**Kick-off: quadcopter survey drone**

A contractor who maps land and inspects power lines wants a battery quadcopter for its own crews. It flies the craft daily, repairs them itself and pays for each lost day. We plan 120 a year.

**Flying**
- Hover for 60 minutes with its own survey camera and no other payload.
- Lift a further 3 kg payload. The customer's payloads have four M3 holes on 120 x 60 mm and stand up to 240 mm high. They must clear the ground, also on landing.
- Thrust in short bursts of at least twice the loaded weight, for gusts.
- At most 14 kg ready to fly, without payload.

**Handling**
- No more than 2.2 m across the turning rotors, to suit the crews' landing sites.
- For transport it packs by hand into loads no longer than 900 mm.
- A crew replaces a damaged arm in the field within ten minutes and without tools. It must be impossible to fit a rotor where it would turn the wrong way.
- One person moves the craft over a hangar floor without lifting it.

**Surroundings**
- Outdoor work in showers and dust, IP54, up to 40 °C.
- Level landings at 1.5 m/s with the payload, and a sideways push of 60 N at ground level on any one point where it stands.

**Cost and making**
- Works cost of at most €8,000, with camera and one set of batteries.
- We are a light-metalwork and instrument shop. Two fitters build the craft at benches, and no single tool may cost more than €10,000.

Please come back with a layout, the main load cases and a list of what must be tested on the first craft.

**Design reasoning**

**1. Loads to design for**

The mass budget is 11.1 kg with the camera. A metal frame may bring that to about 12.7 kg, an estimate still to be weighed, so I size for the heavier craft. With 3 kg of payload it weighs 15.7 x 9.81 = 154 N, or 38.5 N a rotor. A landing at 1.5 m/s brings 0.5 x 15.7 x 1.5² = 17.7 J. The leg cases are an estimated 380 N upward on landing, and 60 N sideways.

**2. Rotors that make an hour possible**

Four 788 mm (31 inch) propellers sweep 1.95 m². Ideal hover power at 12.7 kg is 124.6^1.5 / √(2 x 1.225 x 1.95) = 636 W. At about 60% overall efficiency that is 1,050 W.

- 28 inch propellers would need about 1,160 W, and with 25 W more for camera and electronics, 1,200 Wh would last 61 minutes with no reserve.
- 34 inch ones would just fit, at about 2,170 mm over the tips, but lengthen each arm by 53 mm and add 20 N m on landing.

With the motors 600 mm from the centre, neighbouring discs clear each other by 849 - 788 = 61 mm.

Each propeller is driven directly. It takes 4 N m at 110 N of thrust, so loaded hover needs 4 x 38.5 / 110 = 1.4 N m against 2 N m rated. At the controller's 45 A limit, a 100 rpm/V motor gives 45 x 9.55 / 100 = 4.3 N m before losses. Two 6902 bearings carry the shaft. The lower one takes the thrust against a shoulder, and the upper one slides on a wave washer.

**3. Two packs instead of one**

Two 22.2 V, 27 Ah packs in series hold 1,200 Wh. One 44.4 V pack would weigh 5.1 kg; these weigh 2.55 kg each, and pulling either plug isolates the craft. They lie on a tray under the lid.

**4. Landing loads stay in metal**

The shell could carry the arms. In carbon laminate it would be light, but lay-up by hand doesn't suit two fitters or the cost aim. In moulded nylon, a 60 x 2 mm stub would see 163 N m / 5,114 mm³ = 32 MPa at its root, too much for a plastic that softens with moisture.

So each arm continues inward as a 50 x 1 mm aluminium spar. With the wheels trailing outward, the load acts 608 mm from the centre. At the outer block it gives 380 x 0.478 = 182 N m, and 182,000 / 1,849 = 98 MPa in the 6061-T6 tube. Two split blocks hold each spar between two 1.5 mm decks, 54 mm apart. The spar is bonded in with 0.1 mm of epoxy all round. If both blocks share the moment evenly, the bond peaks at 182,000 / (π x 25² x 12) = 7.7 MPa.

**5. An arm that can't go in the wrong place**

Folding arms pack quickly, but a broken one brings hinge and wiring repairs. I choose plug-in arms. A 48 mm spigot enters a socket, and a collar on an M56 x 2 thread clamps it in four turns. The spigot bears at its two ends only, so it starts when slightly tilted. The connector mates inside.

Two keys stand 150° apart on anticlockwise arms and 120° apart on clockwise ones. They also take the twist from a leg, 60 N x 0.42 m = 25 N m. An O-ring under the collar's skirt brakes it against loosening.

With one screw circle for both hands, a bare propeller would fit any motor. So its four screws stand on a 23 mm circle on anticlockwise bells and on a 26 mm circle on clockwise ones. The shaft centres the propeller, and the holes of a wrong one miss the threads by (26 - 23) / 2 = 1.5 mm. The hub plate has both circles and fits either hand.

**6. A leg under each motor**

Skids under the belly would spare the arms, but stand beside the payload on a narrow track. Legs under the motors leave the belly free. They cost the 182 N m above.

Each leg is an 18 x 1 mm tube. A 60 N push gives 60 x 353 / 215 = 98 MPa at its socket's mouth, and about 110 MPa beside the bolt's holes just above. One bolt releases it, and two O-rings damp its sway.

The foot is a castor with two wheels, so the craft rolls. Its spring starts at 43 N; four give 172 N, more than the loaded weight, so the craft stands at full height. Over 18 mm the four take 4 x 1.9 = 7.6 J. Tyres, legs and arms take the rest.

**7. A shell that may swell**

The hull is PA6, moulded hollow in one piece with its four stubs. An injection mould of this size would break the tool limit. Because PA6 swells, the hull floats. Foam rings seal it to the sockets, and eight grommets leave 1.6 mm round the frame's posts. The lid is thermoformed ASA. Its gasket needs about 60 N at each of three latches rated at 200 N.

**8. Motor pods: air in, rain out**

A sealed pod would trap the motor's heat. Air therefore enters through twenty holes in the pod's floor, passes controller and windings, and leaves through slots in the turning bell. Rain drains through the same holes. The pod is a wet room, so the bearings are 6902-2RS with rubber seals, the controllers are potted and the arm is shut by a rubber seal. The pod is only a fairing; an aluminium mount carries motor and leg.

**9. Payload and camera**

Eight posts carry the belly plates, so neither payload nor camera hangs on nylon. Four M3 hangers on 120 x 60 mm end 282 mm above the ground. The camera hangs in front on six soft dampers.

**10. Leads and signals**

The power board lies in the nose, away from the satellite receiver and compass on the lid's fin. Two power leads and a signal pair run through each spar and arm. Camera and payload leads leave through glands in the belly. With the packs out, the flight controller is reached through an 80 x 64 mm window in the tray.

**Making**
- Hull and pods: rotational moulding, then routing and drilling. Simple tools suit 120 and 480 a year.
- Lid: thermoforming, with a plug that carries the sheet into the fin.
- Decks, blocks, braces and plates: laser-cut aluminium. Only the tray is bent, so it is 5052.
- Spars, arms and legs: drawn tube, sawn and drilled in jigs.
- Sockets, plugs, collars, motor bases, bells and shafts: turned.
- Motor mounts: turned, then milled.
- Contact carriers: injection moulded; 960 a year of one small shape justify a mould.
- Bought: propellers, stators and magnets, controllers, bearings, packs, radios, camera, latches and wheels.

**Assembly**
1. Fit latches, glands, grommets, button and antenna to the hull.
2. Build up the lower deck with posts and electronics. Lower it through the hatch 7 mm aft of its place, then move it forward and down.
3. Screw on the belly plates and hang the camera.
4. Push in the spars with their sockets, bond them in the blocks, and cure with the upper deck screwed down and the sockets level in a jig.
5. Build motors, arms and legs at the bench, plug the arms in and bolt the legs on.
6. Strap in the packs and latch the lid. Fit propellers last, after a test without them.

For service, the upper deck unscrews. Spars and lower deck stay in the hull.

**Check against the brief**
- Hover, 60 minutes: to be tested. It uses about 1,075 of 1,200 Wh: 1,050 for the rotors and 25 for camera and electronics.
- Payload, 3 kg on the given holes: met when standing, with 42 mm under a payload 240 mm high. Clearance on landing is to be tested: 264 mm at full spring stroke, less about 5 mm of arm bending and at most 12.5 mm of tyre, leaves only some 6 mm.
- Thrust: 4 x 110 / 154 = 2.9 times the loaded weight by calculation; to be tested.
- Mass, 14 kg: to be tested; 11.1 kg budgeted, about 12.7 kg estimated.
- Span, 2.2 m: met, 1,988 mm.
- Longest piece, 900 mm: met, 788 mm with the blade along the arm.
- Arm change without tools: met for a complete arm, by the hand collar; the ten minutes are to be tested.
- Wrong rotor position: met for a complete arm, by its keys, and for a bare propeller, by its screw circle. Not met for repairs to a motor: either bell fits any motor, and two swapped phase leads reverse it. The two hands need different shafts and bearings, and phase plugs keyed to each hand, or the buyer must agree to get spare bells, motors and controllers only in a complete arm.
- Moving by one person: met by the castors.
- IP54: to be tested; the pods rely on sealed parts, not on a dry room.
- 40 °C: to be tested; the estimated mean rise in a pod is 46 K at rated power. The rise round packs and radios in the closed hull has yet to be worked out.
- Landing at 1.5 m/s: to be tested; 98 MPa in the spar at 380 N.
- Sideways 60 N: to be tested; about 110 MPa in the leg tube, at its bolt holes.
- Cost: not costed; served by aluminium tube and sheet instead of laminate, moulded nylon shells and bought motor parts. The parts list must be priced before release.
- Tools, €10,000 each: not shown; the moulds for hull, pod and carriers and the lid's forming tool need quotes.
- Two fitters at benches: not shown; the hours for each craft must be added up for 120 a year.

Weak spots that stay open:
- Mount and leg socket may yield locally from about 110 N sideways, before the leg tube bends at up to 146 N. Check the motor's tilt after a hard blow.
- In bursts the rotors may cross arm resonances at about 43 and 47 Hz; tap-test the first craft, and change the leg rings or the tube wall if the arms shake there.
- Battery current may turn the compass by about 3° at rated power. The flight controller must be set to correct this from the measured current.
- A quadcopter can't hold itself steady with one rotor lost, and falls. No craft may go out without a flight manual that keeps everyone off the ground below it, with a margin for its drift in the fall. Ask the buyer whether that is enough for his sites, or whether a parachute must be added.

design.py (build123d, millimetres) builds the pieces and their assembly, and ends with product, the parts list, where each made piece names the folder of its shop programs. Its other words: bodies: what moves as one, the first standing still; joins: how the copies of a body hold; joints: a tree, each at 0 in the pose drawn; after: joints that move first; holds_by: the pair that keeps a setting, or hand, or load; stops: copies that meet at the end of a range; springs: their two ends; cables: drawn only; order: each copy with the way it comes from, and how far; show: about six seconds of the product at work; comes_out: pulls right out; carries: the load of its use; yearly: how many are made in a year; spec: the ratings, loads, sizes and flows of such a product; drives: what moves each axis; tools: tool points with their payload; balances: it walks, flies, swims or balances. Part 1 of 4:

FILE: design.py
import functools
import itertools
import math

from build123d import *


# Layout. The nose points to -x. Heights are measured from the plane of the arms.
ARM_Z, POD_RISE = 419, 4  # arms above the floor; the pods' datum above the arms
MOTOR_RADIUS = 600
ARM_ANGLES = (135, 45, 315, 225)  # front right, rear right, rear left, front left
BLADE_ANGLES = (43, 137, 59, 137)
HANDS = ("CCW", "CW", "CCW", "CW")  # the way that each rotor turns
LEG_ANGLES, CASTOR_ANGLES = (135, 45, 225, 225), (315, 45, 210, 225)
M3_CLEAR, M4_CLEAR, CLINCH_HOLE = 3.4, 4.5, 4.2

# Shell: an egg of superelliptic waterlines, parted at a level seam.
NOSE_X, TAIL_X, HALF_WIDTH = -220, 234, 140
BODY_X = (NOSE_X + TAIL_X) / 2
CROWN_Z, SEAM_Z, BELLY_Z, KEEL_Z = 135, 46, -88, -99
PLAN_FULLNESS, DOME_FULLNESS, BOW_FULLNESS, BILGE_FULLNESS = 2.65, 2.1, 3.7, 2.4
HULL_WALL, LID_WALL, CORNER_FILL = 2, 1.65, 0.8
STUB_D, STUB_END, STUB_BLEND = 60, 251, 16
HATCH_AXES = (203, 122)  # half the length and width of the routed hatch, which leaves a flat ledge 11 to 12 wide
SEAM_GAP, GASKET_T, GASKET_SQUEEZE, GASKET_W = 1, 8, 2.5, 6  # soft closed-cell foam, 28 kPa as squeezed: 60 N on each latch
LID_FRAME_T, LID_FRAME_BOND = 1.5, 0.05  # a flat frame, bonded in the lid with a bead all round, holds its edge to shape and carries the gasket
LID_FRAME_Z = SEAM_Z + GASKET_T - GASKET_SQUEEZE
LUG_BEARINGS, LUG_PLAY, LUG_R, LUG_ARC = (35, 145, 215, 325), 1, 90, 10  # four lugs guide the lid into the hatch, with room for the hull to swell and shrink
LUG_BACK, LUG_TIP_Z, LUG_T, LUG_LEAD, LUG_EYE = [(6.7, LID_FRAME_Z + LID_FRAME_T), (4.2, 57), (0.9, 61.5)], 37, 3.8, (2, 5), (-0.5, 56.5)  # out from that edge, z
TETHER_D, TETHER_Y, TETHER_DROP = 2, -34, 5  # the lid's cord, tied to the tray's rear lip
PANEL_STEP, PANEL_RAMP = 2, 25
WING_PANEL = [(-195, 0), (-188, 49), (-167, 81), (-134, 101), (-88, 113), (-30, 118), (30, 118), (84, 114), (113, 105), (126, 90), (116, 74), (90, 59), (56, 39), (36, 18), (31, 0)]
SPINE_PANEL = [(-184, 0), (-179, 14), (-163, 29), (-138, 43), (-105, 56), (-60, 69), (-5, 79), (50, 86), (80, 90), (95, 88), (97, 78), (76, 64), (44, 44), (24, 21), (18, 0)]
FIN_X, FIN_TOP, FIN_D, FIN_BLEND, FIN_EDGE = 198, 122, 37, 10, 4
FIN_ROWS = [(42, 130, 219, 33), (69, 146, 218.2, 27), (90, 160, 217.5, 23), (108, 173, 216.9, 20)]  # z, front, rear, half width
WHIP_X, WHIP_Z, WHIP_SHELF_R, WHIP_LENGTH = 234, 32, 9, 89
SMA_D, SMA_LENGTH, SMA_NUT_H = 6.35, 11.4, 2  # SMA bulkhead, 1/4-36
VENT_X = 110
PUCK_D, PUCK_H, PUCK_SCREW_CIRCLE, PUCK_SEAL_T, RUBBER_SQUEEZE = 72, 22, 20, 1, 0.15
PUCK_Z, PUCK_BACKING_D, PUCK_BACKING_T = FIN_TOP + PUCK_SEAL_T * (1 - RUBBER_SQUEEZE), 28, 1.5  # a disc backs the fin's top, where the sheet is thinnest
GLAND_SPOTS = [(-12, 42), (26, 42)]  # in the belly
STATIC_SPOT, STATIC_BORE, STATIC_VENT_D = (12, -42), 16, 25  # the barometer's port, in the belly: through its mesh the cabin follows the outside in 0.12 s
# The hull swells and shrinks, so it floats on the frame: on foam rings at the stubs, and at each post on a grommet with 1.6 of room all round
GROMMET_NECK, GROMMET_BORE, GROMMET_D, GROMMET_FLANGE, GROMMET_WASHER_T = 12, 8, 16, 2, 1
GROMMET_STACK = GROMMET_FLANGE * (1 - RUBBER_SQUEEZE) + GROMMET_WASHER_T  # on each side of the wall
BUTTON_BEARING, BUTTON_Z, BUTTON_DEPTH = 90, 18, 18  # on the right flank, between two arms

# Latches: bearing round the waterline, and how far the bail leans in to reach its catch.
LATCHES = ((180, 10), (-74, 8), (74, 8))
LATCH_Z, LATCH_PAD = 34, 0.6
LATCH_T, LATCH_W, LATCH_TAP, BAIL_W, BAIL_WIRE = 0.8, 10, 5, 15, 1.8
LEVER_PIVOT_Z, BAIL_PIVOT, HOOK_X = 5, (-4, 0, 3.6), 13.2
LATCH_HOLES, CATCH_HOLES = [(-8, 0), (-16, 0)], [(6, -4.25), (6, 4.25)]
LEVER_SWING, BAIL_SWING, LID_LIFT = 110, 170, 20
BACKING_T, BEDDING = 2.5, 0.1  # each catch and its backing plate lie on a bed of sealant
BACKING_SIZE = (5.5, 15.5)  # narrow, so that the plate at the nose clears the lid's frame

# Arm coupling
# Each leg sways in rubber at 25 Hz, and takes its arm's first modes up to 43 and 47 Hz: none lies between hover (29 Hz) and the rated speed (39 Hz), or at the blades' 58 to 66 Hz in hover.
SPAR_D, SPAR_WALL, SPAR_START, SPAR_END = 50, 1, 77, -21
TUBE_D, TUBE_WALL = 45, 1
GLUE_GAP, LAP_WALL = 0.2, 1.2  # on the diameter; the wall of each fitting that is bonded in a tube
RIVET_D, RIVET_HOLE, RIVET_HEAD, RIVET_EDGE, RIVET_BEARINGS = 3.2, 3.3, 6.7, 8, (150, 210)  # two blind rivets clock and back each bond, on the underside
RIVET_GRIP = TUBE_WALL + GLUE_GAP / 2 + LAP_WALL
SPIGOT_D, SPIGOT_PLAY, SPIGOT_TIP = 48, 0.08, -16  # H8/e8
MOUTH_D, MOUTH_Z, MOUTH_CONE = 49.5, 12.5, 2  # the seal passes the keys' notches without touching them, and a 20 deg cone leads it in
TIP_LAND, WAIST_D, WAIST_END, WAIST_RAMP = 2.5, 47.4, 4, 1  # the plug bears at both ends only, so that it starts when tilted
COUPLING_THREAD, COUPLING_PITCH, THREAD_START, THREAD_END, RELIEF_D = 56, 2, 14, 22, 53.2  # M56 x 2
SOCKET_FOOT, SOCKET_MOUTH, PLUG_SHOULDER, PLUG_END = -44, 24, 28, 60
SOCKET_D, STUB_GAP = 51, 2.5  # the socket floats in the moulded stub, on a foam ring that is squeezed by 30%; the stub has room to grow up to the collar
STUB_SEAL_D, STUB_SEAL_W, STUB_SEAL_Z = 58.2, 6, -12
TAIL_D, PLUG_D = SPAR_D - 2 * SPAR_WALL - GLUE_GAP, TUBE_D - 2 * TUBE_WALL - GLUE_GAP
TAIL_BORE, PLUG_BORE = TAIL_D - 2 * LAP_WALL, PLUG_D - 2 * LAP_WALL
SOCKET_RIVET_Z, PLUG_RIVET_Z = SOCKET_FOOT + RIVET_EDGE, PLUG_END - RIVET_EDGE
CARRIER_BORE, CARRIER_H, CARRIER_WALL, CARRIER_Z = 45, 10, 1.8, -18
CARRIER_PIN_D, CARRIER_PIN_L, CARRIER_PIN_DEPTH = 2, 6, 6  # a dowel in line with the first key clocks each carrier
CARRIER_PIN_ZS = (CARRIER_Z - CARRIER_PIN_DEPTH, SPIGOT_TIP + CARRIER_PIN_DEPTH)
CONTACT_W, CONTACT_H, CONTACT_L, CONTACT_PITCH, CONTACT_CUT = 26, 9, 16, 15, 2.5  # two corners are cut off for the polarity
CONTACT_FLANGE, CONTACT_FLOAT, SIGNAL_PINS = 0.9, 0.5, [(1.5, -2), (1.5, 2)]
SEAL_Z, SEAL_GROOVE_D, SEAL_GROOVE_W, SEAL_CORD = 8, 45.6, 2.15, 1.5
KEY_D, KEY_Z, KEY_LENGTH, KEY_FOOT, KEY_HOLE, NOTCH_W, NOTCH_Z = 5, 17, 8, 18.5, 4.97, 5.1, 14  # two keys take the leg's 25 N m; they engage before the contacts
KEY_BEARINGS = {"CCW": (0, 150), "CW": (0, 120)}  # an arm goes in one way up, and only at a station of its own hand
LOCK_RING_Z, LOCK_RING_BORE, LOCK_RING_CORD = 8, 53, 2  # an O-ring in a groove under the collar's skirt, squeezed by 20%, brakes it with about 1 N m through its last 2.25 turns
LOCK_LAND_D, LOCK_LAND, LOCK_GROOVE_D, LOCK_GROOVE_W, SKIRT_BORE, SKIRT_LEAD = 56.5, (5.5, 10.5), 53.6, 2.65, 56.8, 1
COLLAR_D, COLLAR_START, COLLAR_END, COLLAR_RELIEF_D, COLLAR_RELIEF_W = 62, STUB_GAP, 32, 56.6, 5
COLLAR_SPIN = 360 * (PLUG_RIVET_Z - RIVET_HEAD / 2 - COLLAR_END) / COUPLING_PITCH  # off its thread, the collar is kept on the arm by the rivets' heads

# Pod and motor, about the motor's axis.
POD_TOP, POD_BOTTOM, POD_WALL, POD_BLEND = 32, -48, 1.6, 10
POD_SIDE = [(24, POD_BOTTOM), (40, -43), (51, -32), (56, -18), (57, -POD_RISE), (55.7, 16), (52.5, POD_TOP), (50, 40)]  # radius, z
NECK_D, NECK_END, NECK_TAPER, NECK_BORE = 47, -70, 3, TUBE_D + GLUE_GAP  # the neck is bored, and bonded over the arm tube
POD_VENTS, POD_VENT_DEPTH = [(38, 8, 9), (66, 12, 11)], 8  # circle, count, diameter: air comes in and rain runs out; the motor's screws are reached through four of the inner ones
BAFFLE_D, BAFFLE_BORE, BAFFLE_Z, BAFFLE_T = 107, 100, 21, 5  # a foam ring under the bell's slots keeps the warm air from going back down
MOUNT_FOOT, MOUNT_WEB, MOUNT_WEB_T, MOUNT_END = -84, -51.5, 2, 19  # along the arm
MOUNT_DECK_T, MOUNT_CHANNEL, MOUNT_CORNER, MOUNT_FILLET, MOUNT_SLOPE = 2.5, 34.4, 6.5, 4, 25
MOUNT_RIVET_Z = MOUNT_FOOT + RIVET_EDGE
LEAD_HOLE_D, LEAD_HOLE_DROP, LEAD_SEAL_D, LEAD_SEAL_T = 14, 8, 22, 3  # the pod is a wet room, and the arm is sealed from it at the mount's web
LEAD_SPOTS = [(2, -3.2, 3.5), (2, 3.2, 3.5), (-3.2, 0, 2.5)]  # up and across from the seal's middle, diameter
MOTOR_PLATE_T, BASE_Z, MOTOR_CIRCLE = 1.5, 4, 38
MOTOR_PLATE_Z = BASE_Z - MOTOR_PLATE_T
SHAFT_D, BEARING_D, BEARING_W, BEARING_ZS = 15, 28, 7, (8, 25)  # two 6902
BEARING_SEAT, SHAFT_SEAT = BEARING_D + 0.03, SHAFT_D + 0.01  # G7, in which the lower ring is bonded and the upper one slides; k6, ground
WAVE_D, WAVE_BORE, WAVE_T, WAVE_H, LAND_BORE = 27.6, 23, 0.3, 1.4, 24.5  # a wave washer under the upper outer ring, 3.4 high when free, preloads the pair with 40 N
BASE_D, BASE_FLATS, BASE_TOP, SHAFT_FOOT = 47, 35, BEARING_ZS[1] + BEARING_W, BEARING_ZS[0] + 0.2
SPACER_D, SPACER_BORE, SPACER_L = 18, SHAFT_D + 0.1, BEARING_ZS[1] - BEARING_ZS[0] - BEARING_W  # between the inner rings, which the retainer clamps
STATOR_D, STATOR_BORE, STATOR_Z, STACK, SLOTS = 86, 33, 14, 10, 36
RING_D, RING_Z, RING_H, MAGNETS, AIR_GAP = 95, 12, 14, 42, 0.5
BELL_D, BELL_SKIRT_Z, BELL_ROOF_Z, BELL_HUB_D, PROP_Z = 97, 22, BASE_TOP + 1, 42, 43
BELL_CONE_Z, BELL_TOP_D = 26.8, 92  # the bell's shoulder draws in under the pod's rim, to let the air out
FAN_SLOTS, FAN_SLOT_Z, FAN_SLOT_W, FAN_CUTTER_D, FAN_CUTTER_R = 12, 26.5, 4, 32, 58.5  # 800 mm2 in that shoulder: they draw air up past the controller and through the windings
SHAFT_HEAD_D, SHAFT_HEAD_H, RETAINER_D, RETAINER_T = 17, 2, 19, 2
PROP_SCREWS = {"CCW": (23, 4, 45), "CW": (26, 4, 0)}  # circle, count, first bearing: a propeller fits only a bell of its own hand
PROP_HUB_T, HUB_PLATE_D, HUB_PLATE_T = 10, 33.5, 2.5
ESC_X, ESC_SIZE, ESC_PAD_T, ESC_HOLES = 34.5, (20, 40, 11), 0.5, [(0, -15), (0, 15)]
ESC_PAD_HOLE = 7  # keeps the screws' thread lock off the pad
BLADE = [  # radius, leading edge (y, z), trailing edge (y, z), thickness
    (12, (-16, 5), (16, 5), 8), (30, (-17, 5), (17, 5), 8.5), (46, (-17, 5.5), (19, 3), 8.5), (62, (-19, 6.5), (27, -2), 8),
    (80, (-21, 7.5), (37, -9), 7), (100, (-24, 8), (45, -13), 6.5), (122, (-25, 8.5), (48, -13), 6), (155, (-27, 8.5), (48, -10), 5.5),
    (200, (-28, 8), (43, -5), 5), (250, (-28, 7.5), (34, -2), 4), (300, (-27, 7), (26, 0.5), 3.5), (345, (-24, 6.5), (17, 2.5), 2.5),
    (372, (-21, 6.5), (12, 3.5), 2), (386, (-14, 6), (10, 4), 1.5), (394, (-1, 5), (9, 4), 1)]

# Leg.
LEG_D, LEG_WALL, LEG_FOOT_Z = 18, 1, -347
LEG_SOCKET_D, LEG_SOCKET_END, LEG_BOLT_Z, LEG_SCREW_Z = 24, -70, -59, 41
LEG_TOP_Z, LEG_PLAY, LEG_WAIST_D, LEG_WAIST, LEG_WAIST_RAMP = -20, 0.1, 21, (-50, -29), 4  # the tube goes 50 into its socket and butts on its floor
LEG_FLOAT, LEG_RING_ZS, LEG_RING_CORD, LEG_GROOVE_D, LEG_GROOVE_W, LEG_LEAD = 0.4, (-66, -24), 1.5, 20.45, 2, 0.4  # there it sits in two O-rings, which damp its sway
LEG_FLANGE_D, LEG_PILOT_D, LEG_PILOT_TOP, LEG_SOCKET_BORE = 46, BEARING_D - 0.1, 5.5, 20

# Foot: a sprung castor, whose stem slides and swivels in a guide. Heights are measured from the leg tube's foot
GUIDE_D, GUIDE_L, GUIDE_FLANGE_D, GUIDE_FLANGE = LEG_D - 2 * LEG_WALL - 0.2, 48, LEG_D - 0.4, 2
STEM_D, STEM_TAIL_D, STEM_PLAY, STEM_SHOULDER, STEM_TAP, STEM_PILOT, STROKE = 10, 7, 0.15, 12, 9, 11, 18
STEM_SPIGOT_D, STEM_SPIGOT_L, STEM_SPIGOT_PLAY, STEM_SPIGOT_MOUTH = 8, 11, 0.06, 8.6
SEAT_D, SEAT_H, SEAT_SPIGOT_D, SEAT_SPIGOT_H = GUIDE_D - 0.2, 6, 10.4, 3
SPRING_D, SPRING_WIRE, SPRING_COILS, SPRING_FREE, SPRING_L = 15, 2, 10, 55, 49  # 43 N as fitted, so the loaded craft stands on the stop; 173 N and 1.9 J at the end of the stroke
SPRING_Z = GUIDE_L + SEAT_H
SEAT_PIN_D, SEAT_PIN_WALL, SEAT_PIN_SLOT, SEAT_PIN_Z = 3, 0.6, 0.36, SPRING_Z + SPRING_L + SEAT_H / 2
WHEEL_D, TYRE_W, WHEEL_Y, RIM_D, TRAIL = 55, 18, 16.5, 30, 8
AXLE_Z = WHEEL_D / 2 - ARM_Z - POD_RISE - LEG_FOOT_Z
AXLE_BLOCK_W, AXLE_BLOCK_TOP, AXLE_BLOCK_FRONT, AXLE_BLOCK_BACK, AXLE_BLOCK_TOE, AXLE_BLOCK_TOE_H = 12, AXLE_Z + 16, -6, 7, 14.5, 10
STEM_SCREW_Z, STEM_TIP_Z = AXLE_BLOCK_TOP - STEM_SPIGOT_L / 2, AXLE_BLOCK_TOP - STEM_SPIGOT_L
AXLE_D, AXLE_MOUTH, AXLE_SHOULDER, AXLE_RELIEF, AXLE_TIP = 4, 4.8, 26, 1.3, 33

# Centre frame: the four spars are bonded in split blocks
DECK_T, DECK_Z = 1.5, 27
BLOCK_RADII, BLOCK_T, BLOCK_W, BLOCK_PITCH, BLOCK_BORE = (82, 127), 6, 64, 57, SPAR_D + GLUE_GAP  # the halves meet and leave a bond line round the spar; all their screws take 1.1 N m
BLOCK_TAP_PITCH = 28  # two more screws tie each half to its deck close to the spar
BRACE_Y, BRACE_PITCH, BRACE_STRUT, BRACE_FOOT, BRACE_TAP, BRACE_PILOT = 79, 55, 4, (7, 10), 6, 8  # a cross on each side keeps the decks from warping
SPAR_PIN_D, SPAR_PIN_L, SPAR_PIN_HOLE = 3, 6, 2.97  # a dowel in the upper inner block sets each spar's roll
POST_D, POST_NOSE_D, POST_XS, POST_Y = 6, 4.8, (-145, -60, 85, 160), 28  # the nose passes washers and grommet, so that the belly screws clamp metal
POST_NOSE_L, POST_FOOT_Z, STUD_D, STUD_L = HULL_WALL + 2 * GROMMET_STACK, BELLY_Z - GROMMET_STACK, 3, 8  # each post is screwed onto a flush stud
POST_LENGTH = -DECK_Z - DECK_T - POST_FOOT_Z
PACK_SIZE, PACK_Y, PACK_PAD_SIZE, PACK_PAD_T, PACK_PAD_HOLE, STRAP_W, STRAP_T = (194, 88, 62), 46, (126, 58), 6, 8, 30, 1.2
PACK_Z = DECK_Z + DECK_T + PACK_PAD_T
LIP_X, LIP_W, LIP_H, LIP_BEND = 99, 84, 18, 2
PILOT_SIZE, PILOT_PAD, PILOT_PADS = (62, 44, 17), (12, 12, 6), (44, 28)
PILOT_WINDOW = (80, 64, 12)  # with the packs out, the flight controller and its plugs are reached through the tray
# The radios stand in the open tail bay, screwed down from above; the power board lies in the nose, away from the compass.
VIDEO_SPOT, VIDEO_SIZE, VIDEO_HOLES, UNIT_FOOT_T = (146, -27), (91, 55, 20), (60, 59), 4
VIDEO_ANTENNA_X, VIDEO_ANTENNA_SIZE = 12, (70, 15, 1)
RADIO_SPOT, RADIO_SIZE, RADIO_HOLES = (134, 33), (66, 47, 17), (42, 39)
RECEIVER_SPOT, RECEIVER_SIZE = (179, 33), (22, 44, 12)
TAIL_BAY_Y, CABLE_WINDOW_X = 62, 72
BOARD_X, BOARD_SIZE, BOARD_CORNER, BOARD_HOLES, STANDOFF_H = -152, (84, 96, 2.4), 4, (74, 86), 10
BOARD_Z = -DECK_Z + STANDOFF_H
BOARD_TOP = BOARD_Z + BOARD_SIZE[2]

# Plugs. Places on the power board are measured from its middle, with x toward the nose
INLET_XS, INLET_SIZE, INLET_PITCH, INLET_HOLE, INLET_PLUG_H = (18, 33), (13, 27, 12), 14, 6, 28  # one for each pack; the second is turned half round
SHROUD_H, SHROUD_T, SHROUD_CUT = 10, 1, 3.5  # two corners are cut off at the minus pole
OUTLET_X, OUTLET_YS, XT60_SIZE, XT60_PITCH, XT60_HOLE, XT60_NOSE, XT60_PLUG = -34, (-27, -9, 9, 27), (9.6, 15.6, 8.2), 7.2, 2.7, 7.8, 21  # XT60
OUTLET_FACE, PLUG_GRIP = OUTLET_X + 2 - XT60_SIZE[0], 0.04
PILOT_HEADER, VIDEO_HEADER, PAYLOAD_HEADER, HEADER_H = (-20, -43), (20, -43), (20, 43), 8  # JST PH
PORT_SIZE, PORT_Z, PORT_XS, PORT_Y, PORT_PLUG = (2, 10, 4.5), 9, (6.5, 19.5), 12, 6  # JST GH, on the flight controller
LID_SOCKET_SIZE, LID_SOCKET_Y, LID_SOCKET_Z = (6, 13, 12), 26, 32.5  # on the tray's rear lip; the lid's lead is unplugged only for repairs
LID_SOCKET_X = LIP_X + DECK_T + LID_SOCKET_SIZE[0] / 2
SERVICE_SOCKET_Y, USB_SIZE = -10, (2.6, 8.4, 6.5)  # beside it, the flight controller's USB-C socket
PACK_LEAD_PITCH, PACK_LEAD_ZS = 6.6, (54, 63)  # the two leads of a pack are tied side by side
PAYLOAD_LEAD_END, PAYLOAD_PLUG_SIZE = (15, -102, -109), (14, 10, 5)

# Cable glands, M12 x 1.5
CABLE_GLAND_D = 12  # entry thread, major diameter
CABLE_GLAND_TL = 8  # length of the entry thread, from the hexagon
CABLE_GLAND_RING = 1  # sealing ring under the hexagon, squeezed
CABLE_GLAND_S = 15  # spanner size of body and dome nut
CABLE_GLAND_H = 21  # height above the panel, tightened
CABLE_GLAND_HEX = 5  # top of the body's hexagon above the panel
CABLE_GLAND_NECK = 12.4  # neck inside the dome nut
CABLE_GLAND_SEAL = 9.8  # outside of the seal
CABLE_GLAND_CMAX = 7  # thickest cable
CABLE_GLAND_NS = 18  # spanner size of the locknut
CABLE_GLAND_NT = 5  # thickness of the locknut
CABLE_GLAND_PANEL = 2  # panel between sealing ring and locknut, as drawn

# Belly plates
SPACER_H, PLATE_T = 20, 1.2
PLATE_Z = POST_FOOT_Z - SPACER_H - PLATE_T
NOSE_PLATE = [(-200, 14), (-208, 24), (-208, 60), (-185, 62), (-160, 74), (-33, 101)]
CORNER_BOLTS = [(-41, 92), (182, 92)]
PAYLOAD_X, PAYLOAD_SIZE = 127.5, (125, 200)
HANGER_XS, HANGER_Y = (-46, 74), 30  # the payload's four M3 hangers stand beside the posts, and reach below glands and leads
DAMPER_XS, DAMPER_Y, DAMPER_D, DAMPER_H, HANGER_H = (-194, -172, -120), 39, 20, 15, 25  # on six soft dampers the camera rides level, at 13 Hz
CAMERA_PLATE_Z = PLATE_Z - HANGER_H - DAMPER_H - PLATE_T
CAMERA_X, CAMERA_SIZE, CAMERA_HOLES, LENS_D = -162, (100, 52, 36), (76, 36), 34
CAMERA_PLATE_SIZE = (110, 102)

# Turned pieces: (diameter, z, chamfer), the outside from low z to high, the inside back again.
SOCKET_OUTSIDE = [(TAIL_D, SOCKET_FOOT, 0.4), (TAIL_D, SPAR_END), (SOCKET_D, SPAR_END, 0.3), (SOCKET_D, LOCK_LAND[0]), (LOCK_LAND_D, LOCK_LAND[0], 0.2), (LOCK_LAND_D, LOCK_LAND[1]), (RELIEF_D, LOCK_LAND[1]),
                  (RELIEF_D, THREAD_START), (COUPLING_THREAD, THREAD_START), (COUPLING_THREAD, THREAD_END, 1), (RELIEF_D, THREAD_END), (RELIEF_D, SOCKET_MOUTH, 0.3)]
SOCKET_INSIDE = [(MOUTH_D, SOCKET_MOUTH, 0.6), (MOUTH_D, MOUTH_Z), (SPIGOT_D, MOUTH_Z - MOUTH_CONE), (SPIGOT_D, CARRIER_Z), (CARRIER_BORE, CARRIER_Z, 0.3), (CARRIER_BORE, CARRIER_Z - CARRIER_H),
                 (44, CARRIER_Z - CARRIER_H), (44, CARRIER_Z - CARRIER_H - 1.5), (TAIL_BORE, CARRIER_Z - CARRIER_H - 1.5), (TAIL_BORE, SOCKET_FOOT, 0.3)]
PLUG_WAIST = [(SPIGOT_D - SPIGOT_PLAY, SPIGOT_TIP + TIP_LAND), (WAIST_D, SPIGOT_TIP + TIP_LAND + WAIST_RAMP), (WAIST_D, WAIST_END), (SPIGOT_D - SPIGOT_PLAY, WAIST_END + WAIST_RAMP)]
PLUG_OUTSIDE = [(SPIGOT_D - SPIGOT_PLAY, SPIGOT_TIP, 0.5), *PLUG_WAIST, (SPIGOT_D - SPIGOT_PLAY, MOUTH_Z + 0.5), (MOUTH_D - SPIGOT_PLAY, MOUTH_Z + 0.5, 0.3), (MOUTH_D - SPIGOT_PLAY, SOCKET_MOUTH),
                (53, SOCKET_MOUTH, 0.3), (53, PLUG_SHOULDER, 0.4), (PLUG_D, PLUG_SHOULDER), (PLUG_D, PLUG_END, 0.4)]
PLUG_INSIDE = [(PLUG_BORE, PLUG_END, 0.3), (PLUG_BORE, KEY_Z - KEY_D), (43, KEY_Z - KEY_D), (43, SEAL_Z - 3), (44, SEAL_Z - 3),
               (44, SPIGOT_TIP + CARRIER_H), (CARRIER_BORE, SPIGOT_TIP + CARRIER_H), (CARRIER_BORE, SPIGOT_TIP, 0.3)]
MOUNT_OUTSIDE = [(PLUG_D, MOUNT_FOOT, 0.4), (PLUG_D, MOUNT_WEB), (TUBE_D, MOUNT_WEB), (TUBE_D, MOUNT_END)]
MOUNT_INSIDE = [(0, MOUNT_END), (0, MOUNT_WEB), (PLUG_BORE, MOUNT_WEB), (PLUG_BORE, MOUNT_FOOT, 0.3)]
COLLAR_OUTSIDE = [(COLLAR_D, COLLAR_START, 0.6), (COLLAR_D, COLLAR_END, 1)]
COLLAR_INSIDE = [(TUBE_D + 0.6, COLLAR_END, 0.4), (TUBE_D + 0.6, PLUG_SHOULDER), (COLLAR_RELIEF_D, PLUG_SHOULDER), (COLLAR_RELIEF_D, PLUG_SHOULDER - COLLAR_RELIEF_W), (COUPLING_THREAD, PLUG_SHOULDER - COLLAR_RELIEF_W),
                 (COUPLING_THREAD, THREAD_START), (SKIRT_BORE, THREAD_START), (SKIRT_BORE, COLLAR_START + SKIRT_LEAD), (SKIRT_BORE + SKIRT_LEAD, COLLAR_START)]
BASE_OUTSIDE = [(BASE_D, BASE_Z, 0.4), (BASE_D, STATOR_Z, 0.4), (STATOR_BORE - 0.04, STATOR_Z), (STATOR_BORE - 0.04, BASE_TOP, 0.5)]
BASE_INSIDE = [(BEARING_SEAT, BASE_TOP, 0.4), (BEARING_SEAT, BEARING_ZS[1] - WAVE_H), (LAND_BORE, BEARING_ZS[1] - WAVE_H), (LAND_BORE, BEARING_ZS[0] + BEARING_W),
               (BEARING_SEAT, BEARING_ZS[0] + BEARING_W), (BEARING_SEAT, BASE_Z, 0.4)]
BELL_OUTSIDE = [(BELL_D, BELL_SKIRT_Z), (BELL_D, BELL_CONE_Z), (BELL_TOP_D, POD_TOP), (BELL_HUB_D, POD_TOP + 2.5), (BELL_HUB_D, PROP_Z, 0.8)]
BELL_INSIDE = [(SHAFT_HEAD_D + 0.2, PROP_Z), (SHAFT_HEAD_D + 0.2, PROP_Z - SHAFT_HEAD_H), (SHAFT_D - 0.03, PROP_Z - SHAFT_HEAD_H, 0.4), (SHAFT_D - 0.03, BELL_ROOF_Z), (BELL_HUB_D - 2, BELL_ROOF_Z),
               (BELL_TOP_D - 2.5, POD_TOP - 1.4), (RING_D - 2, RING_Z + RING_H), (RING_D + 0.04, RING_Z + RING_H), (RING_D + 0.04, BELL_SKIRT_Z, 0.3)]
SHAFT_OUTSIDE = [(SHAFT_SEAT, SHAFT_FOOT, 0.5), (SHAFT_SEAT, PROP_Z - SHAFT_HEAD_H), (SHAFT_HEAD_D, PROP_Z - SHAFT_HEAD_H), (SHAFT_HEAD_D, PROP_Z - 0.2), (SHAFT_D - 0.05, PROP_Z - 0.2), (SHAFT_D - 0.05, PROP_Z + 4, 0.5)]
SHAFT_INSIDE = [(12, PROP_Z + 4), (12, BEARING_ZS[0] + 9), (5, BEARING_ZS[0] + 9), (5, SHAFT_FOOT)]
LEG_SOCKET_WAIST = [(LEG_SOCKET_D, LEG_WAIST[0] - LEG_WAIST_RAMP), (LEG_WAIST_D, LEG_WAIST[0]), (LEG_WAIST_D, LEG_WAIST[1]), (LEG_SOCKET_D, LEG_WAIST[1] + LEG_WAIST_RAMP)]
LEG_SOCKET_OUTSIDE = [(LEG_SOCKET_D, LEG_SOCKET_END, 1), *LEG_SOCKET_WAIST, (LEG_SOCKET_D, 0), (LEG_FLANGE_D, 0, 0.3), (LEG_FLANGE_D, MOTOR_PLATE_Z, 0.3),
                      (LEG_PILOT_D, MOTOR_PLATE_Z), (LEG_PILOT_D, LEG_PILOT_TOP, 0.4)]
LEG_SOCKET_INSIDE = [(LEG_SOCKET_BORE, LEG_PILOT_TOP), (LEG_SOCKET_BORE, LEG_TOP_Z + 2), (0, LEG_TOP_Z + 2), (0, LEG_TOP_Z), (LEG_D + LEG_FLOAT, LEG_TOP_Z), (LEG_D + LEG_FLOAT, LEG_SOCKET_END, 0.6)]
GUIDE_OUTSIDE = [(GUIDE_FLANGE_D, -GUIDE_FLANGE, 0.4), (GUIDE_FLANGE_D, 0), (GUIDE_D, 0), (GUIDE_D, GUIDE_L, 0.5)]
GUIDE_INSIDE = [(STEM_TAIL_D, GUIDE_L), (STEM_TAIL_D, STEM_SHOULDER + STROKE), (STEM_D, STEM_SHOULDER + STROKE), (STEM_D, -GUIDE_FLANGE)]
STEM_OUTSIDE = [(STEM_SPIGOT_D - STEM_SPIGOT_PLAY, STEM_TIP_Z, 0.5), (STEM_SPIGOT_D - STEM_SPIGOT_PLAY, AXLE_BLOCK_TOP), (STEM_D - STEM_PLAY, AXLE_BLOCK_TOP), (STEM_D - STEM_PLAY, STEM_SHOULDER, 0.3),
                (STEM_TAIL_D - STEM_PLAY, STEM_SHOULDER), (STEM_TAIL_D - STEM_PLAY, GUIDE_L, 0.4)]
SEAT_OUTSIDE = [(SEAT_D, 0, 0.4), (SEAT_D, SEAT_H), (SEAT_SPIGOT_D, SEAT_H), (SEAT_SPIGOT_D, SEAT_H + SEAT_SPIGOT_H, 0.6)]
AXLE_END = [(AXLE_D - 0.03, AXLE_SHOULDER), (2.3, AXLE_SHOULDER), (2.3, AXLE_SHOULDER + AXLE_RELIEF), (3, AXLE_SHOULDER + AXLE_RELIEF), (3, AXLE_TIP, 0.4)]
AXLE_OUTSIDE = [(d, -z, *edge) for d, z, *edge in AXLE_END[::-1]] + AXLE_END
POST_OUTSIDE = [(POST_NOSE_D, 0, 0.2), (POST_NOSE_D, POST_NOSE_L), (POST_D, POST_NOSE_L), (POST_D, POST_LENGTH, 0.3)]
POST_TAP, POST_PILOT, POST_RELIEF_D, POST_RELIEF = 10, 12, 3.2, 1

LOW = (Align.CENTER, Align.CENTER, Align.MIN)
HIGH = (Align.CENTER, Align.CENTER, Align.MAX)
AHEAD = (Align.MIN, Align.CENTER, Align.CENTER)
BEHIND = (Align.MAX, Align.CENTER, Align.CENTER)


def contour(points):
    """The corners (diameter, z) of a closed lathe profile, with its chamfers cut."""
    corners = []
    for before, (d, z, *edge), after in zip(points[-1:] + points, points, points[1:] + points[:1]):
        for other in (before, after) if edge else ():
            run = math.hypot((other[0] - d) / 2, other[1] - z)
            corners.append((d + (other[0] - d) * edge[0] / run, z + (other[1] - z) * edge[0] / run))
        if not edge:
            corners.append((d, z))
    return corners


def section(outside, inside=None):
    """The half section of a turned piece."""
    inside = inside or [(0, outside[-1][1]), (0, outside[0][1])]
    return Plane.XZ * Face(Wire.make_polygon([(d / 2, z) for d, z in contour(outside + inside)]))


def both_sides(half):
    """An outline from its half at +y, which starts and ends on the centre line."""
    return half + [(x, -y) for x, y in half[-2:0:-1]]


def grid(along, across, x=0, y=0):
    return [(x + i * along / 2, y + j * across / 2) for i in (-1, 1) for j in (-1, 1)]


def ring(circle, count=4, start=45):
    return [(circle / 2 * math.cos(a), circle / 2 * math.sin(a)) for a in (math.radians(start + 360 * k / count) for k in range(count))]


def turned_by(angle, x, y):
    return tuple(Vector(x, y).rotate(Axis.Z, angle))[:2]


POST_SPOTS = [(x, side * POST_Y) for x in POST_XS for side in (-1, 1)]
BLOCK_SPOTS = [turned_by(a, r, side * BLOCK_PITCH / 2) for a in ARM_ANGLES for r in BLOCK_RADII for side in (-1, 1)]
FRAME_SPOTS = [turned_by(a, r, side * BLOCK_TAP_PITCH / 2) for a in ARM_ANGLES for r in BLOCK_RADII for side in (-1, 1)] + grid(BRACE_PITCH, 2 * BRACE_Y)
DAMPER_SPOTS = [(x, side * DAMPER_Y) for x in DAMPER_XS for side in (-1, 1)]
BOLT_SPOTS = [(x, side * y) for x, y in CORNER_BOLTS for side in (-1, 1)]
HANGER_SPOTS = [(x, side * HANGER_Y) for x in HANGER_XS for side in (-1, 1)]
RADIO_SPOTS = grid(*VIDEO_HOLES, *VIDEO_SPOT) + grid(*RADIO_HOLES, *RADIO_SPOT)


# The shell

def half_axes(z, inset=0):
    """Half the length and half the width of the waterline at z."""
    if z >= 0:
        rise, along, across = z / (CROWN_Z - inset), DOME_FULLNESS, DOME_FULLNESS
    else:
        rise, along, across = z / (KEEL_Z + inset), BOW_FULLNESS, BILGE_FULLNESS
    return ((TAIL_X - NOSE_X) / 2 - inset) * (1 - rise ** along) ** (1 / along), (HALF_WIDTH - inset) * (1 - rise ** across) ** (1 / across)


def oval_point(x, a, b, z, bearing, fullness=PLAN_FULLNESS):
    c, s = math.cos(math.radians(bearing)), math.sin(math.radians(bearing))
    reach = (abs(c) ** fullness + abs(s) ** fullness) ** (-1 / fullness)
    return Vector(x + a * reach * c, b * reach * s, z)


def oval(x, a, b, z, fullness=PLAN_FULLNESS, count=32, start=180):
    points = [oval_point(x, a, b, z, start + 360 * k / count, fullness) for k in range(count)]
    return Wire([Edge.make_spline(points, periodic=True, parameters=list(range(count + 1)))])


def hatch(offset, z):
    """The hull's opening, larger by offset all round."""
    return Face(oval(BODY_X, *[half + offset for half in HATCH_AXES], z))


@functools.cache
def bowl(inset):
    floor = math.asin((BELLY_Z + inset) / (KEEL_Z + inset))
    levels = [(KEEL_Z + inset) * math.sin(floor * k / 8) for k in range(8, 0, -1)] + [13 * k for k in range(6)]
    return Solid.make_loft([oval(BODY_X, *half_axes(z, inset), z) for z in levels])


@functools.cache
def dome(inset):
    levels = [(CROWN_Z - inset) * math.sin(math.radians(a)) for a in range(7, 88, 8)]
    return Solid.make_loft([oval(BODY_X, *half_axes(z, inset), z) for z in levels])


def on_dome(x, y, inset=0):
    """The point of the dome over (x, y)."""
    a, b = half_axes(0, inset)
    reach = (abs((x - BODY_X) / a) ** PLAN_FULLNESS + abs(y / b) ** PLAN_FULLNESS) ** (1 / PLAN_FULLNESS)
    return Vector(x, y, (CROWN_Z - inset) * (1 - reach ** DOME_FULLNESS) ** (1 / DOME_FULLNESS))


def dome_normal(x, y):
    return (on_dome(x + 0.5, y) - on_dome(x - 0.5, y)).cross(on_dome(x, y + 0.5) - on_dome(x, y - 0.5)).normalized()


def panel(half, level, inset):
    """A raised panel of the lid, whose edge rises from the level below on a shallow ramp."""
    plan, rise = Edge.make_spline(both_sides(half)[::-1], periodic=True), math.radians(PANEL_RAMP)
    knots = sorted(plan.param_at_point(p) % 1 for p in both_sides(half)) + [1]
    foot, brow = [], []
    for t in [a + (b - a) * k / 3 for a, b in zip(knots, knots[1:]) for k in range(3)]:
        x, y, z = plan @ t
        normal = dome_normal(x, y)
        inward = normal.cross(on_dome(*tuple(plan @ t + plan % t)[:2]) - on_dome(x, y)).normalized()
        ramp = inward * math.cos(rise) + normal * math.sin(rise)
        middle = on_dome(x, y, PANEL_STEP * (0.5 - level)) - (normal * math.cos(rise) - inward * math.sin(rise)) * inset
        foot.append(middle - ramp * 2 * PANEL_STEP)
        brow.append(middle + ramp * 2 * PANEL_STEP)
    rows = [[Vector(p.X, p.Y, SEAM_Z) for p in foot], foot, brow, [Vector(p.X, p.Y, CROWN_Z + 10) for p in brow]]
    steps = [0, *itertools.accumulate((b - a).length for a, b in zip(foot, foot[1:] + foot[:1]))]
    return dome(inset - PANEL_STEP * level) & Solid.make_loft([Wire([Edge.make_spline(row, periodic=True, parameters=steps)]) for row in rows], ruled=True)


def hull_seat(bearing, z):
    """A flat seat on the hull's side: x up the hull, z out of it."""
    def skin(turn, rise):
        return oval_point(BODY_X, *half_axes(z + rise), z + rise, bearing + turn)
    across = skin(1, 0) - skin(-1, 0)
    normal = across.cross(skin(0, 1) - skin(0, -1))
    return Plane(skin(0, 0), x_dir=normal.cross(across), z_dir=normal).location * Pos(0, 0, LATCH_PAD)


def latch_seat(bearing):
    """Where a latch's base lies, with the origin under the lever's pivot."""
    return hull_seat(bearing, LATCH_Z) * Pos(9, 0, 0)


def lug_seat(bearing):
    """On the hatch's edge: x out of the hatch, z up from the plane of the arms."""
    before, here, after = (oval_point(BODY_X, *HATCH_AXES, 0, bearing + turn) for turn in (-1, 0, 1))
    return Plane(here, x_dir=(after - before).cross(Vector(0, 0, 1)), z_dir=(0, 0, 1)).location


def bail_seat(bearing, lean):
    return latch_seat(bearing) * Pos(BAIL_PIVOT) * Rot(0, lean, 0) * Pos(-Vector(BAIL_PIVOT))


def catch_seat(bearing, lean):
    return bail_seat(bearing, lean) * Pos(HOOK_X, 0, 0)


def vent_seat():
    return Plane(on_dome(VENT_X, 0), z_dir=dome_normal(VENT_X, 0)).location


def pad(seat, low, high, width, run_out, inset):
    """A flat seat on the curved shell. Its sides slope, and it runs out gently downward."""
    def outline(sink, side, run_out):
        return Wire.make_polygon([(x, y * (width / 2 + side), -inset - sink) for x, y in ((low - run_out, -1), (high + side, -1), (high + side, 1), (low - run_out, 1))])
    return seat * Solid.make_loft([outline(0, -inset / 3, -inset / 6), outline(12, 17 - inset / 3, run_out - inset / 6)])


def whip_shelf(inset):
    """A blunt wedge at the tail that carries the antenna"""
    def plan(z, x, r):
        nose = [(x + u, v, z) for u, v in (turned_by(a, r, 0) for a in (-45, 0, 45))]
        root = [(nose[0][0] - 26, side * (nose[2][1] + 26), z) for side in (1, -1)]
        return Wire([Edge.make_three_point_arc(*nose), *Wire.make_polygon([nose[2], *root, nose[0]], close=False).edges()])
    r, top = WHIP_SHELF_R - inset, WHIP_Z - inset
    levels = [(-32, WHIP_X - 19, r), (0, WHIP_X + 1, r), (top - CORNER_FILL, WHIP_X, r), (top, WHIP_X, r - CORNER_FILL)]
    return Solid.make_loft([plan(*level) for level in levels], ruled=True)


@functools.cache
def hull_form(inset, stub_end):
    """The hull as a solid: its outside, or with the wall as inset the room within."""
    with BuildPart() as form:
        add(bowl(inset))
        for angle in ARM_ANGLES:
            with BuildSketch(Plane.YZ.rotated((0, 0, angle)).offset(100)):
                with Locations(Rot(0, 0, -90)):
                    Circle(STUB_D / 2 - inset)
            extrude(amount=stub_end - 100)
        roots = [e for e in form.edges().filter_by(GeomType.BSPLINE) if 20 < e.bounding_box().size.Z < STUB_D + 1 and abs(e.center().Y) > 50]
        fillet(roots, STUB_BLEND + inset)
        for bearing, lean in LATCHES:
            add(pad(latch_seat(bearing), -22, 3.5, 13, 20, inset))
        add(pad(hull_seat(BUTTON_BEARING, BUTTON_Z), -9, 9, 18, 20, inset))
        add(whip_shelf(inset))
        split(bisect_by=Plane.XY.offset(SEAM_Z - inset - bool(inset) * CORNER_FILL), keep=Keep.BOTTOM)
        if inset:  # the wall fills the corner under the ledge
            ledge = SEAM_Z - inset
            loft([Face(oval(BODY_X, *half_axes(z, inset + extra), z)) for z, extra in ((ledge - CORNER_FILL, 0.05), (ledge, CORNER_FILL))])
    return form.part


def hull_holes():
    """Each drilled hole of the hull: where it enters, with z out of the skin, and its diameter."""
    belly = [(spot, 12.2) for spot in POST_SPOTS + GLAND_SPOTS] + [(STATIC_SPOT, STATIC_BORE)]
    return ([(Location((*spot, BELLY_Z), (180, 0, 0)), d) for spot, d in belly]
            + [(latch_seat(bearing) * Pos(*spot), 2.9) for bearing, lean in LATCHES for spot in LATCH_HOLES]
            + [(hull_seat(BUTTON_BEARING, BUTTON_Z), 12.2), (Pos(WHIP_X, 0, WHIP_Z), 6.5)])

def make_hull():
    outside, room, holes = hull_form(0, STUB_END), hull_form(HULL_WALL, STUB_END + 5), hull_holes()
    with BuildPart() as hull:
        add(outside)
        add(room, mode=Mode.SUBTRACT)
        extrude(hatch(0, SEAM_Z), 2 * HULL_WALL, both=True, mode=Mode.SUBTRACT)
        for place, d in holes:
            with Locations(place):
                Cylinder(d / 2, 3 * HULL_WALL, mode=Mode.SUBTRACT)
    return hull.part


@functools.cache
def lid_form(inset, foot):
    """The lid as a solid down to z = foot: its outside, or with the wall as inset the room within."""
    def level(z, front, rear, half):
        return oval((front + rear) / 2, (rear - front) / 2 - inset, half - inset, z, 2, 16, 0)
    crown = [(FIN_TOP - FIN_EDGE + rise, FIN_D / 2 - FIN_EDGE + inset + reach) for reach, rise in (turned_by(a, FIN_EDGE - inset, 0) for a in (0, 30, 60, 90))]
    crown = [level(z, FIN_X - r, FIN_X + r, r) for z, r in crown]
    fin = Solid.make_loft([level(*row) for row in FIN_ROWS] + crown[:1])
    panels = [panel(WING_PANEL, 1, inset), panel(SPINE_PANEL, 2, inset)]
    with BuildPart() as form:
        add(dome(inset))
        add(fin)
        root = [e for e in form.edges() if e.bounding_box().size.Y > FIN_D and e.bounding_box().size.Z > 20]
        fillet(root, FIN_BLEND + inset)
        add(Solid.make_loft(crown))
        for raised in panels:
            add(raised)
        for bearing, lean in LATCHES:
            add(pad(catch_seat(bearing, lean) * Pos(0, 0, -BEDDING), -1.5, 11, 18, 34, inset))
        split(bisect_by=Plane.XY.offset(foot))
    return form.part


def lid_holes():
    """Each drilled hole of the lid: where it enters, with z out of the skin, and its diameter."""
    return ([(catch_seat(*latch) * Pos(*spot), 2.9) for latch in LATCHES for spot in CATCH_HOLES]
            + [(Pos(FIN_X + x, y, FIN_TOP), M3_CLEAR) for x, y in ring(PUCK_SCREW_CIRCLE, 3, 0)]
            + [(Pos(FIN_X, 0, FIN_TOP), 9), (vent_seat(), 6)])


def make_lid():
    outside, room, holes = lid_form(0, SEAM_Z + SEAM_GAP), lid_form(LID_WALL, SEAM_Z - 2), lid_holes()
    with BuildPart() as lid:
        add(outside)
        add(room, mode=Mode.SUBTRACT)
        for place, d in holes:
            with Locations(place):
                Cylinder(d / 2, 4 * LID_WALL, mode=Mode.SUBTRACT)
    return lid.part


def make_lid_frame():
    with BuildPart() as frame:
        extrude(Face(oval(BODY_X, *half_axes(LID_FRAME_Z + LID_FRAME_T, LID_WALL + LID_FRAME_BOND), 0)), LID_FRAME_T, dir=(0, 0, 1))
        extrude(hatch(-LUG_PLAY / 2, 0), LID_FRAME_T, dir=(0, 0, 1), mode=Mode.SUBTRACT)
    return frame.part


def make_gasket():
    with BuildPart() as gasket:
        extrude(hatch(GASKET_W, 0), GASKET_T, dir=(0, 0, 1))
        extrude(hatch(0, 0), GASKET_T, dir=(0, 0, 1), mode=Mode.SUBTRACT)
    return gasket.part


def make_grommet_washer():
    with BuildPart() as washer:
        Cylinder(GROMMET_D / 2, GROMMET_WASHER_T, align=LOW)
        Hole((POST_NOSE_D + GLUE_GAP) / 2)
    return washer.part


def make_backing_plate():
    with BuildPart() as plate:
        with BuildSketch():
            RectangleRounded(*BACKING_SIZE, 2)
            with Locations(*[(0, y) for x, y in CATCH_HOLES]):
                Circle(1.25, mode=Mode.SUBTRACT)
        extrude(amount=BACKING_T)
    return plate.part


def make_lid_lug():
    lead_x, lead_z = LUG_LEAD
    with BuildPart() as lug:
        with BuildSketch(Plane.XZ.shift_origin((-LUG_R, 0, 0)).rotated((0, 0, -LUG_ARC / 2))):
            with Locations((LUG_R, 0)):
                Polygon((-LUG_PLAY - lead_x, LUG_TIP_Z), (-LUG_PLAY, LUG_TIP_Z + lead_z), (-LUG_PLAY, LUG_BACK[0][1]), *LUG_BACK,
                        (-LUG_PLAY - LUG_T, LUG_BACK[-1][1]), (-LUG_PLAY - LUG_T, LUG_TIP_Z), align=None)
        revolve(axis=Axis((-LUG_R, 0, 0), (0, 0, 1)), revolution_arc=LUG_ARC)
        with BuildSketch(Plane.XZ):  # an eye for the tether
            with Locations(LUG_EYE):
                Circle(TETHER_D / 2 + 0.4)
        extrude(amount=LUG_R / 2, both=True, mode=Mode.SUBTRACT)
    return lug.part


def puck_disc(d, thickness):
    with BuildPart() as disc:
        with BuildSketch():
            Circle(d / 2)
            Circle(4.5, mode=Mode.SUBTRACT)
            with Locations(*ring(PUCK_SCREW_CIRCLE, 3, 0)):
                Circle(M3_CLEAR / 2, mode=Mode.SUBTRACT)
        extrude(amount=thickness)
    return disc.part


def make_puck_seal():
    return puck_disc(FIN_D - 2 * FIN_EDGE, PUCK_SEAL_T)


def make_puck_backing():
    return puck_disc(PUCK_BACKING_D, PUCK_BACKING_T)


# The centre frame

def plate(outline, thickness, holes=(), windows=(), corner=4):
    """A flat plate. holes: (spots, diameter); windows: (spots, length, width, corner radius)."""
    with BuildPart() as part:
        with BuildSketch() as flat:
            Polygon(*outline[::-1], align=None)
            fillet(flat.vertices(), corner)
            for spots, d in holes:
                with Locations(*spots):
                    Circle(d / 2, mode=Mode.SUBTRACT)
            for spots, length, width, radius in windows:
                with Locations(*spots):
                    RectangleRounded(length, width, radius, mode=Mode.SUBTRACT)
        extrude(amount=thickness)
    return part.part


def mirrored(half):
    """An outline from its corners at +y, nose first."""
    return half + [(x, -y) for x, y in half[::-1]]


def deck_ears():
    """The corners of a deck round the outer blocks at +y, nose first."""
    reach, half = BLOCK_RADII[1] + 5, BLOCK_W / 2 + 1.5
    return [turned_by(angle, reach, side * half) for angle in (135, 45) for side in (1, -1)]


def deck_windows():
    between_blocks = [Location(turned_by(angle, sum(BLOCK_RADII) / 2, 0), angle) for angle in ARM_ANGLES]
    return [(between_blocks, 22, 30, 6)]


def make_lower_deck():
    ears = deck_ears()
    nose, tail, side = BOARD_X - BOARD_SIZE[0] / 2, RECEIVER_SPOT[0] + RECEIVER_SIZE[0] / 2, BOARD_SIZE[1] / 2 + 1
    outline = mirrored([(nose, side), (-126, side), *ears[:2], (-40, 85), (40, 85), *ears[2:], (126, TAIL_BAY_Y), (tail - 8, TAIL_BAY_Y), (tail, TAIL_BAY_Y - 8)])
    holes = [(FRAME_SPOTS + grid(*BOARD_HOLES, BOARD_X), M3_CLEAR), (BLOCK_SPOTS + RADIO_SPOTS, CLINCH_HOLE), (POST_SPOTS, STUD_D)]
    bays = [([(BOARD_X + 6, 0)], 76, 38, 10), ([(RADIO_SPOT[0] - 4, y) for y in (-30, 30)], 40, 24, 8)]
    return plate(outline, DECK_T, holes, deck_windows() + bays + [([(-CABLE_WINDOW_X, 0), (CABLE_WINDOW_X, 0)], 24, 34, 8)])


def upper_deck_flat(lip):
    """The upper deck, which is the battery tray, with its two lips laid flat out to x = lip."""
    ears, root = deck_ears(), LIP_X - 2 * LIP_BEND - 3
    front = [(-lip, LIP_W / 2), (-root, LIP_W / 2), (-root, LIP_W / 2 + 4), (-LIP_X - 3, LIP_W / 2 + 4)]
    outline = mirrored([*front, *ears[:2], (-50, 100), (50, 100), *ears[2:], *[(-x, y) for x, y in front[::-1]]])
    strap_y = PACK_Y + PACK_SIZE[1] / 2 + 1
    slots = [([(0, strap_y), (0, -strap_y)], STRAP_W + 2, 4, 1)]
    holes = [([*BLOCK_SPOTS, *FRAME_SPOTS, (lip - TETHER_DROP, TETHER_Y)], M3_CLEAR)]
    return plate(outline, DECK_T, holes, deck_windows() + slots + [([(0, 0)], *PILOT_WINDOW)], corner=1.5)


def make_upper_deck():
    start = LIP_X - LIP_BEND
    flat = upper_deck_flat(start + LIP_H)
    with BuildPart() as deck:
        add(flat)
        with Locations((start + 50, 0, 0), (-start - 50, 0, 0)):
            Box(100, LIP_W + 1, 10, mode=Mode.SUBTRACT)
        for angle in (0, 180):
            with BuildSketch(Plane.XZ.rotated((0, 0, angle))):
                with Locations((start, DECK_T + LIP_BEND)):
                    Circle(LIP_BEND + DECK_T)
                    Circle(LIP_BEND, mode=Mode.SUBTRACT)
                    Rectangle(10, 10, align=(Align.MIN, Align.MAX), mode=Mode.INTERSECT)
                with Locations((LIP_X, DECK_T + LIP_BEND)):
                    Rectangle(DECK_T, LIP_H, align=(Align.MIN, Align.MIN))
            extrude(amount=LIP_W / 2, both=True)
        fillet(deck.edges().filter_by(Axis.X).group_by(Axis.Z)[-1], 1.5)
        with Locations((LIP_X, TETHER_Y, DECK_T + LIP_BEND + LIP_H - TETHER_DROP)):
            Cylinder(M3_CLEAR / 2, 3 * DECK_T, rotation=(0, 90, 0), mode=Mode.SUBTRACT)
    return deck.part


def block_seat(x, side=1):
    """A place on the edge of a block or brace that lies against a deck, with z out of it."""
    return Location((x, side * DECK_Z, 0), (-side * 90, 0, 0))


def make_spar_block():
    with BuildPart() as half:
        with BuildSketch():
            with Locations((0, DECK_Z)):
                Rectangle(BLOCK_W, DECK_Z, align=(Align.CENTER, Align.MAX))
            Circle(BLOCK_BORE / 2, mode=Mode.SUBTRACT)
        extrude(amount=BLOCK_T / 2, both=True)
        with Locations(Plane.XZ):
            with Locations((-BLOCK_PITCH / 2, 0), (BLOCK_PITCH / 2, 0)):
                Cylinder(M3_CLEAR / 2, 3 * DECK_Z, mode=Mode.SUBTRACT)
            with GridLocations(BLOCK_TAP_PITCH, 0, 2, 1):
                Cylinder(1.5, 3 * DECK_Z, mode=Mode.SUBTRACT)
    return half.part


def make_dowel_block():
    half = make_spar_block()
    with BuildPart() as block:
        add(half)
        Cylinder(SPAR_PIN_HOLE / 2, 3 * DECK_Z, rotation=(90, 0, 0), mode=Mode.SUBTRACT)
    return block.part


def make_deck_brace():
    rise = 2 * DECK_Z - BRACE_FOOT[1]
    with BuildPart() as brace:
        with BuildSketch() as cross:
            with GridLocations(BRACE_PITCH, rise, 2, 2):
                Rectangle(*BRACE_FOOT)
            for side in (-1, 1):
                Rectangle(math.hypot(BRACE_PITCH, rise), BRACE_STRUT, rotation=side * math.degrees(math.atan2(rise, BRACE_PITCH)))
            fillet([v for v in cross.vertices() if abs(v.Y) < DECK_Z - 1], BRACE_STRUT / 2)
        extrude(amount=BLOCK_T / 2, both=True)
        with Locations(*[block_seat(*spot) for spot in grid(BRACE_PITCH, 2)]):
            Cylinder(1.5, BRACE_TAP, align=HIGH, mode=Mode.SUBTRACT)
            Cylinder(1.25, BRACE_PILOT, align=HIGH, mode=Mode.SUBTRACT)
    return brace.part


def make_deck_post():
    with BuildPart() as post:
        revolve(section(POST_OUTSIDE), Axis.Z)
        with Locations((0, 0, POST_LENGTH), Location((0, 0, 0), (180, 0, 0))):
            Hole(1.5, POST_TAP)
            Hole(1.25, POST_PILOT)
        with Locations((0, 0, POST_LENGTH)):  # clears the stud's plain neck
            Hole(POST_RELIEF_D / 2, POST_RELIEF)
    return post.part


def make_pack_pad():
    """Its inner edge, toward -y, is notched round the tray's window; two holes clear screw heads."""
    length, width = PACK_PAD_SIZE
    notch_x, notch_y = PILOT_WINDOW[0] / 2, PILOT_WINDOW[1] / 2 - PACK_Y
    half = [(length / 2, width / 2), (length / 2, -width / 2), (notch_x, -width / 2), (notch_x, notch_y)]
    x, y = turned_by(45, BLOCK_RADII[0], BLOCK_TAP_PITCH / 2)
    return plate(half + [(-x, y) for x, y in half[::-1]], PACK_PAD_T, [([(x, y - PACK_Y), (-x, y - PACK_Y)], PACK_PAD_HOLE)], corner=6)


def make_pilot_damper():
    with BuildPart() as damper:
        with BuildSketch():
            RectangleRounded(*PILOT_PAD[:2], 2)
        extrude(amount=PILOT_PAD[2])
    return damper.part


def make_power_board():
    with BuildPart() as board:
        with BuildSketch():
            RectangleRounded(*BOARD_SIZE[:2], BOARD_CORNER)
            with Locations(*grid(*BOARD_HOLES)):
                Circle(1.6, mode=Mode.SUBTRACT)
            with Locations(*[(x, 0) for x in INLET_XS]), GridLocations(0, INLET_PITCH, 1, 2):
                Circle(INLET_HOLE / 2, mode=Mode.SUBTRACT)
            with Locations(*[(OUTLET_X, y) for y in OUTLET_YS]), GridLocations(0, XT60_PITCH, 1, 2):
                Circle(XT60_HOLE / 2, mode=Mode.SUBTRACT)
        extrude(amount=BOARD_SIZE[2])
    return board.part


# The belly

def make_nose_plate():
    windows = [([(-91, 0)], 44, 110, 10), ([(-142, 0), (-53, 0)], 26, 38, 8)]
    return plate(mirrored(NOSE_PLATE), PLATE_T, [(POST_SPOTS[:4] + DAMPER_SPOTS + HANGER_SPOTS[:2] + BOLT_SPOTS[:2], M3_CLEAR)], windows, corner=5)


def make_payload_plate():
    length, width = PAYLOAD_SIZE
    outline = mirrored([(PAYLOAD_X - length / 2, width / 2), (PAYLOAD_X + length / 2, width / 2)])
    holes = POST_SPOTS[4:] + HANGER_SPOTS[2:] + BOLT_SPOTS[2:]
    return plate(outline, PLATE_T, [(holes, M3_CLEAR)], [([(PAYLOAD_X - 5, 0)], 60, 80, 10)])


def make_camera_plate():
    length, width = CAMERA_PLATE_SIZE
    outline = mirrored([(CAMERA_X - length / 2, width / 2 - 14), (CAMERA_X - length / 2 + 12, width / 2), (CAMERA_X + length / 2, width / 2)])
    return plate(outline, PLATE_T, [(DAMPER_SPOTS + grid(*CAMERA_HOLES, CAMERA_X), M3_CLEAR), ([(CAMERA_X, 0)], LENS_D + 2)], corner=8)


# The arm. Pieces that lie along it have z outward and x up.

def tube(d, wall, length, holes=()):
    """holes: (z, bearing, diameter) of holes through one wall."""
    with BuildPart() as part:
        Cylinder(d / 2, length, align=LOW)
        Hole(d / 2 - wall, length)
        for z, bearing, hole_d in holes:
            with Locations(radial(z, bearing)):
                Cylinder(hole_d / 2, d, align=LOW, mode=Mode.SUBTRACT)
    return part.part


def radial(z, bearing=0, radius=0):
    """A place on a round piece with its z pointing away from the axis."""
    return Pos(0, 0, z) * Rot(0, 0, bearing) * Rot(0, 90, 0) * Pos(0, 0, radius)


def rivet_holes(*zs):
    return [(z, bearing, RIVET_HOLE) for z in zs for bearing in RIVET_BEARINGS]


SPAR_LENGTH = STUB_END + SPAR_END - SPAR_START
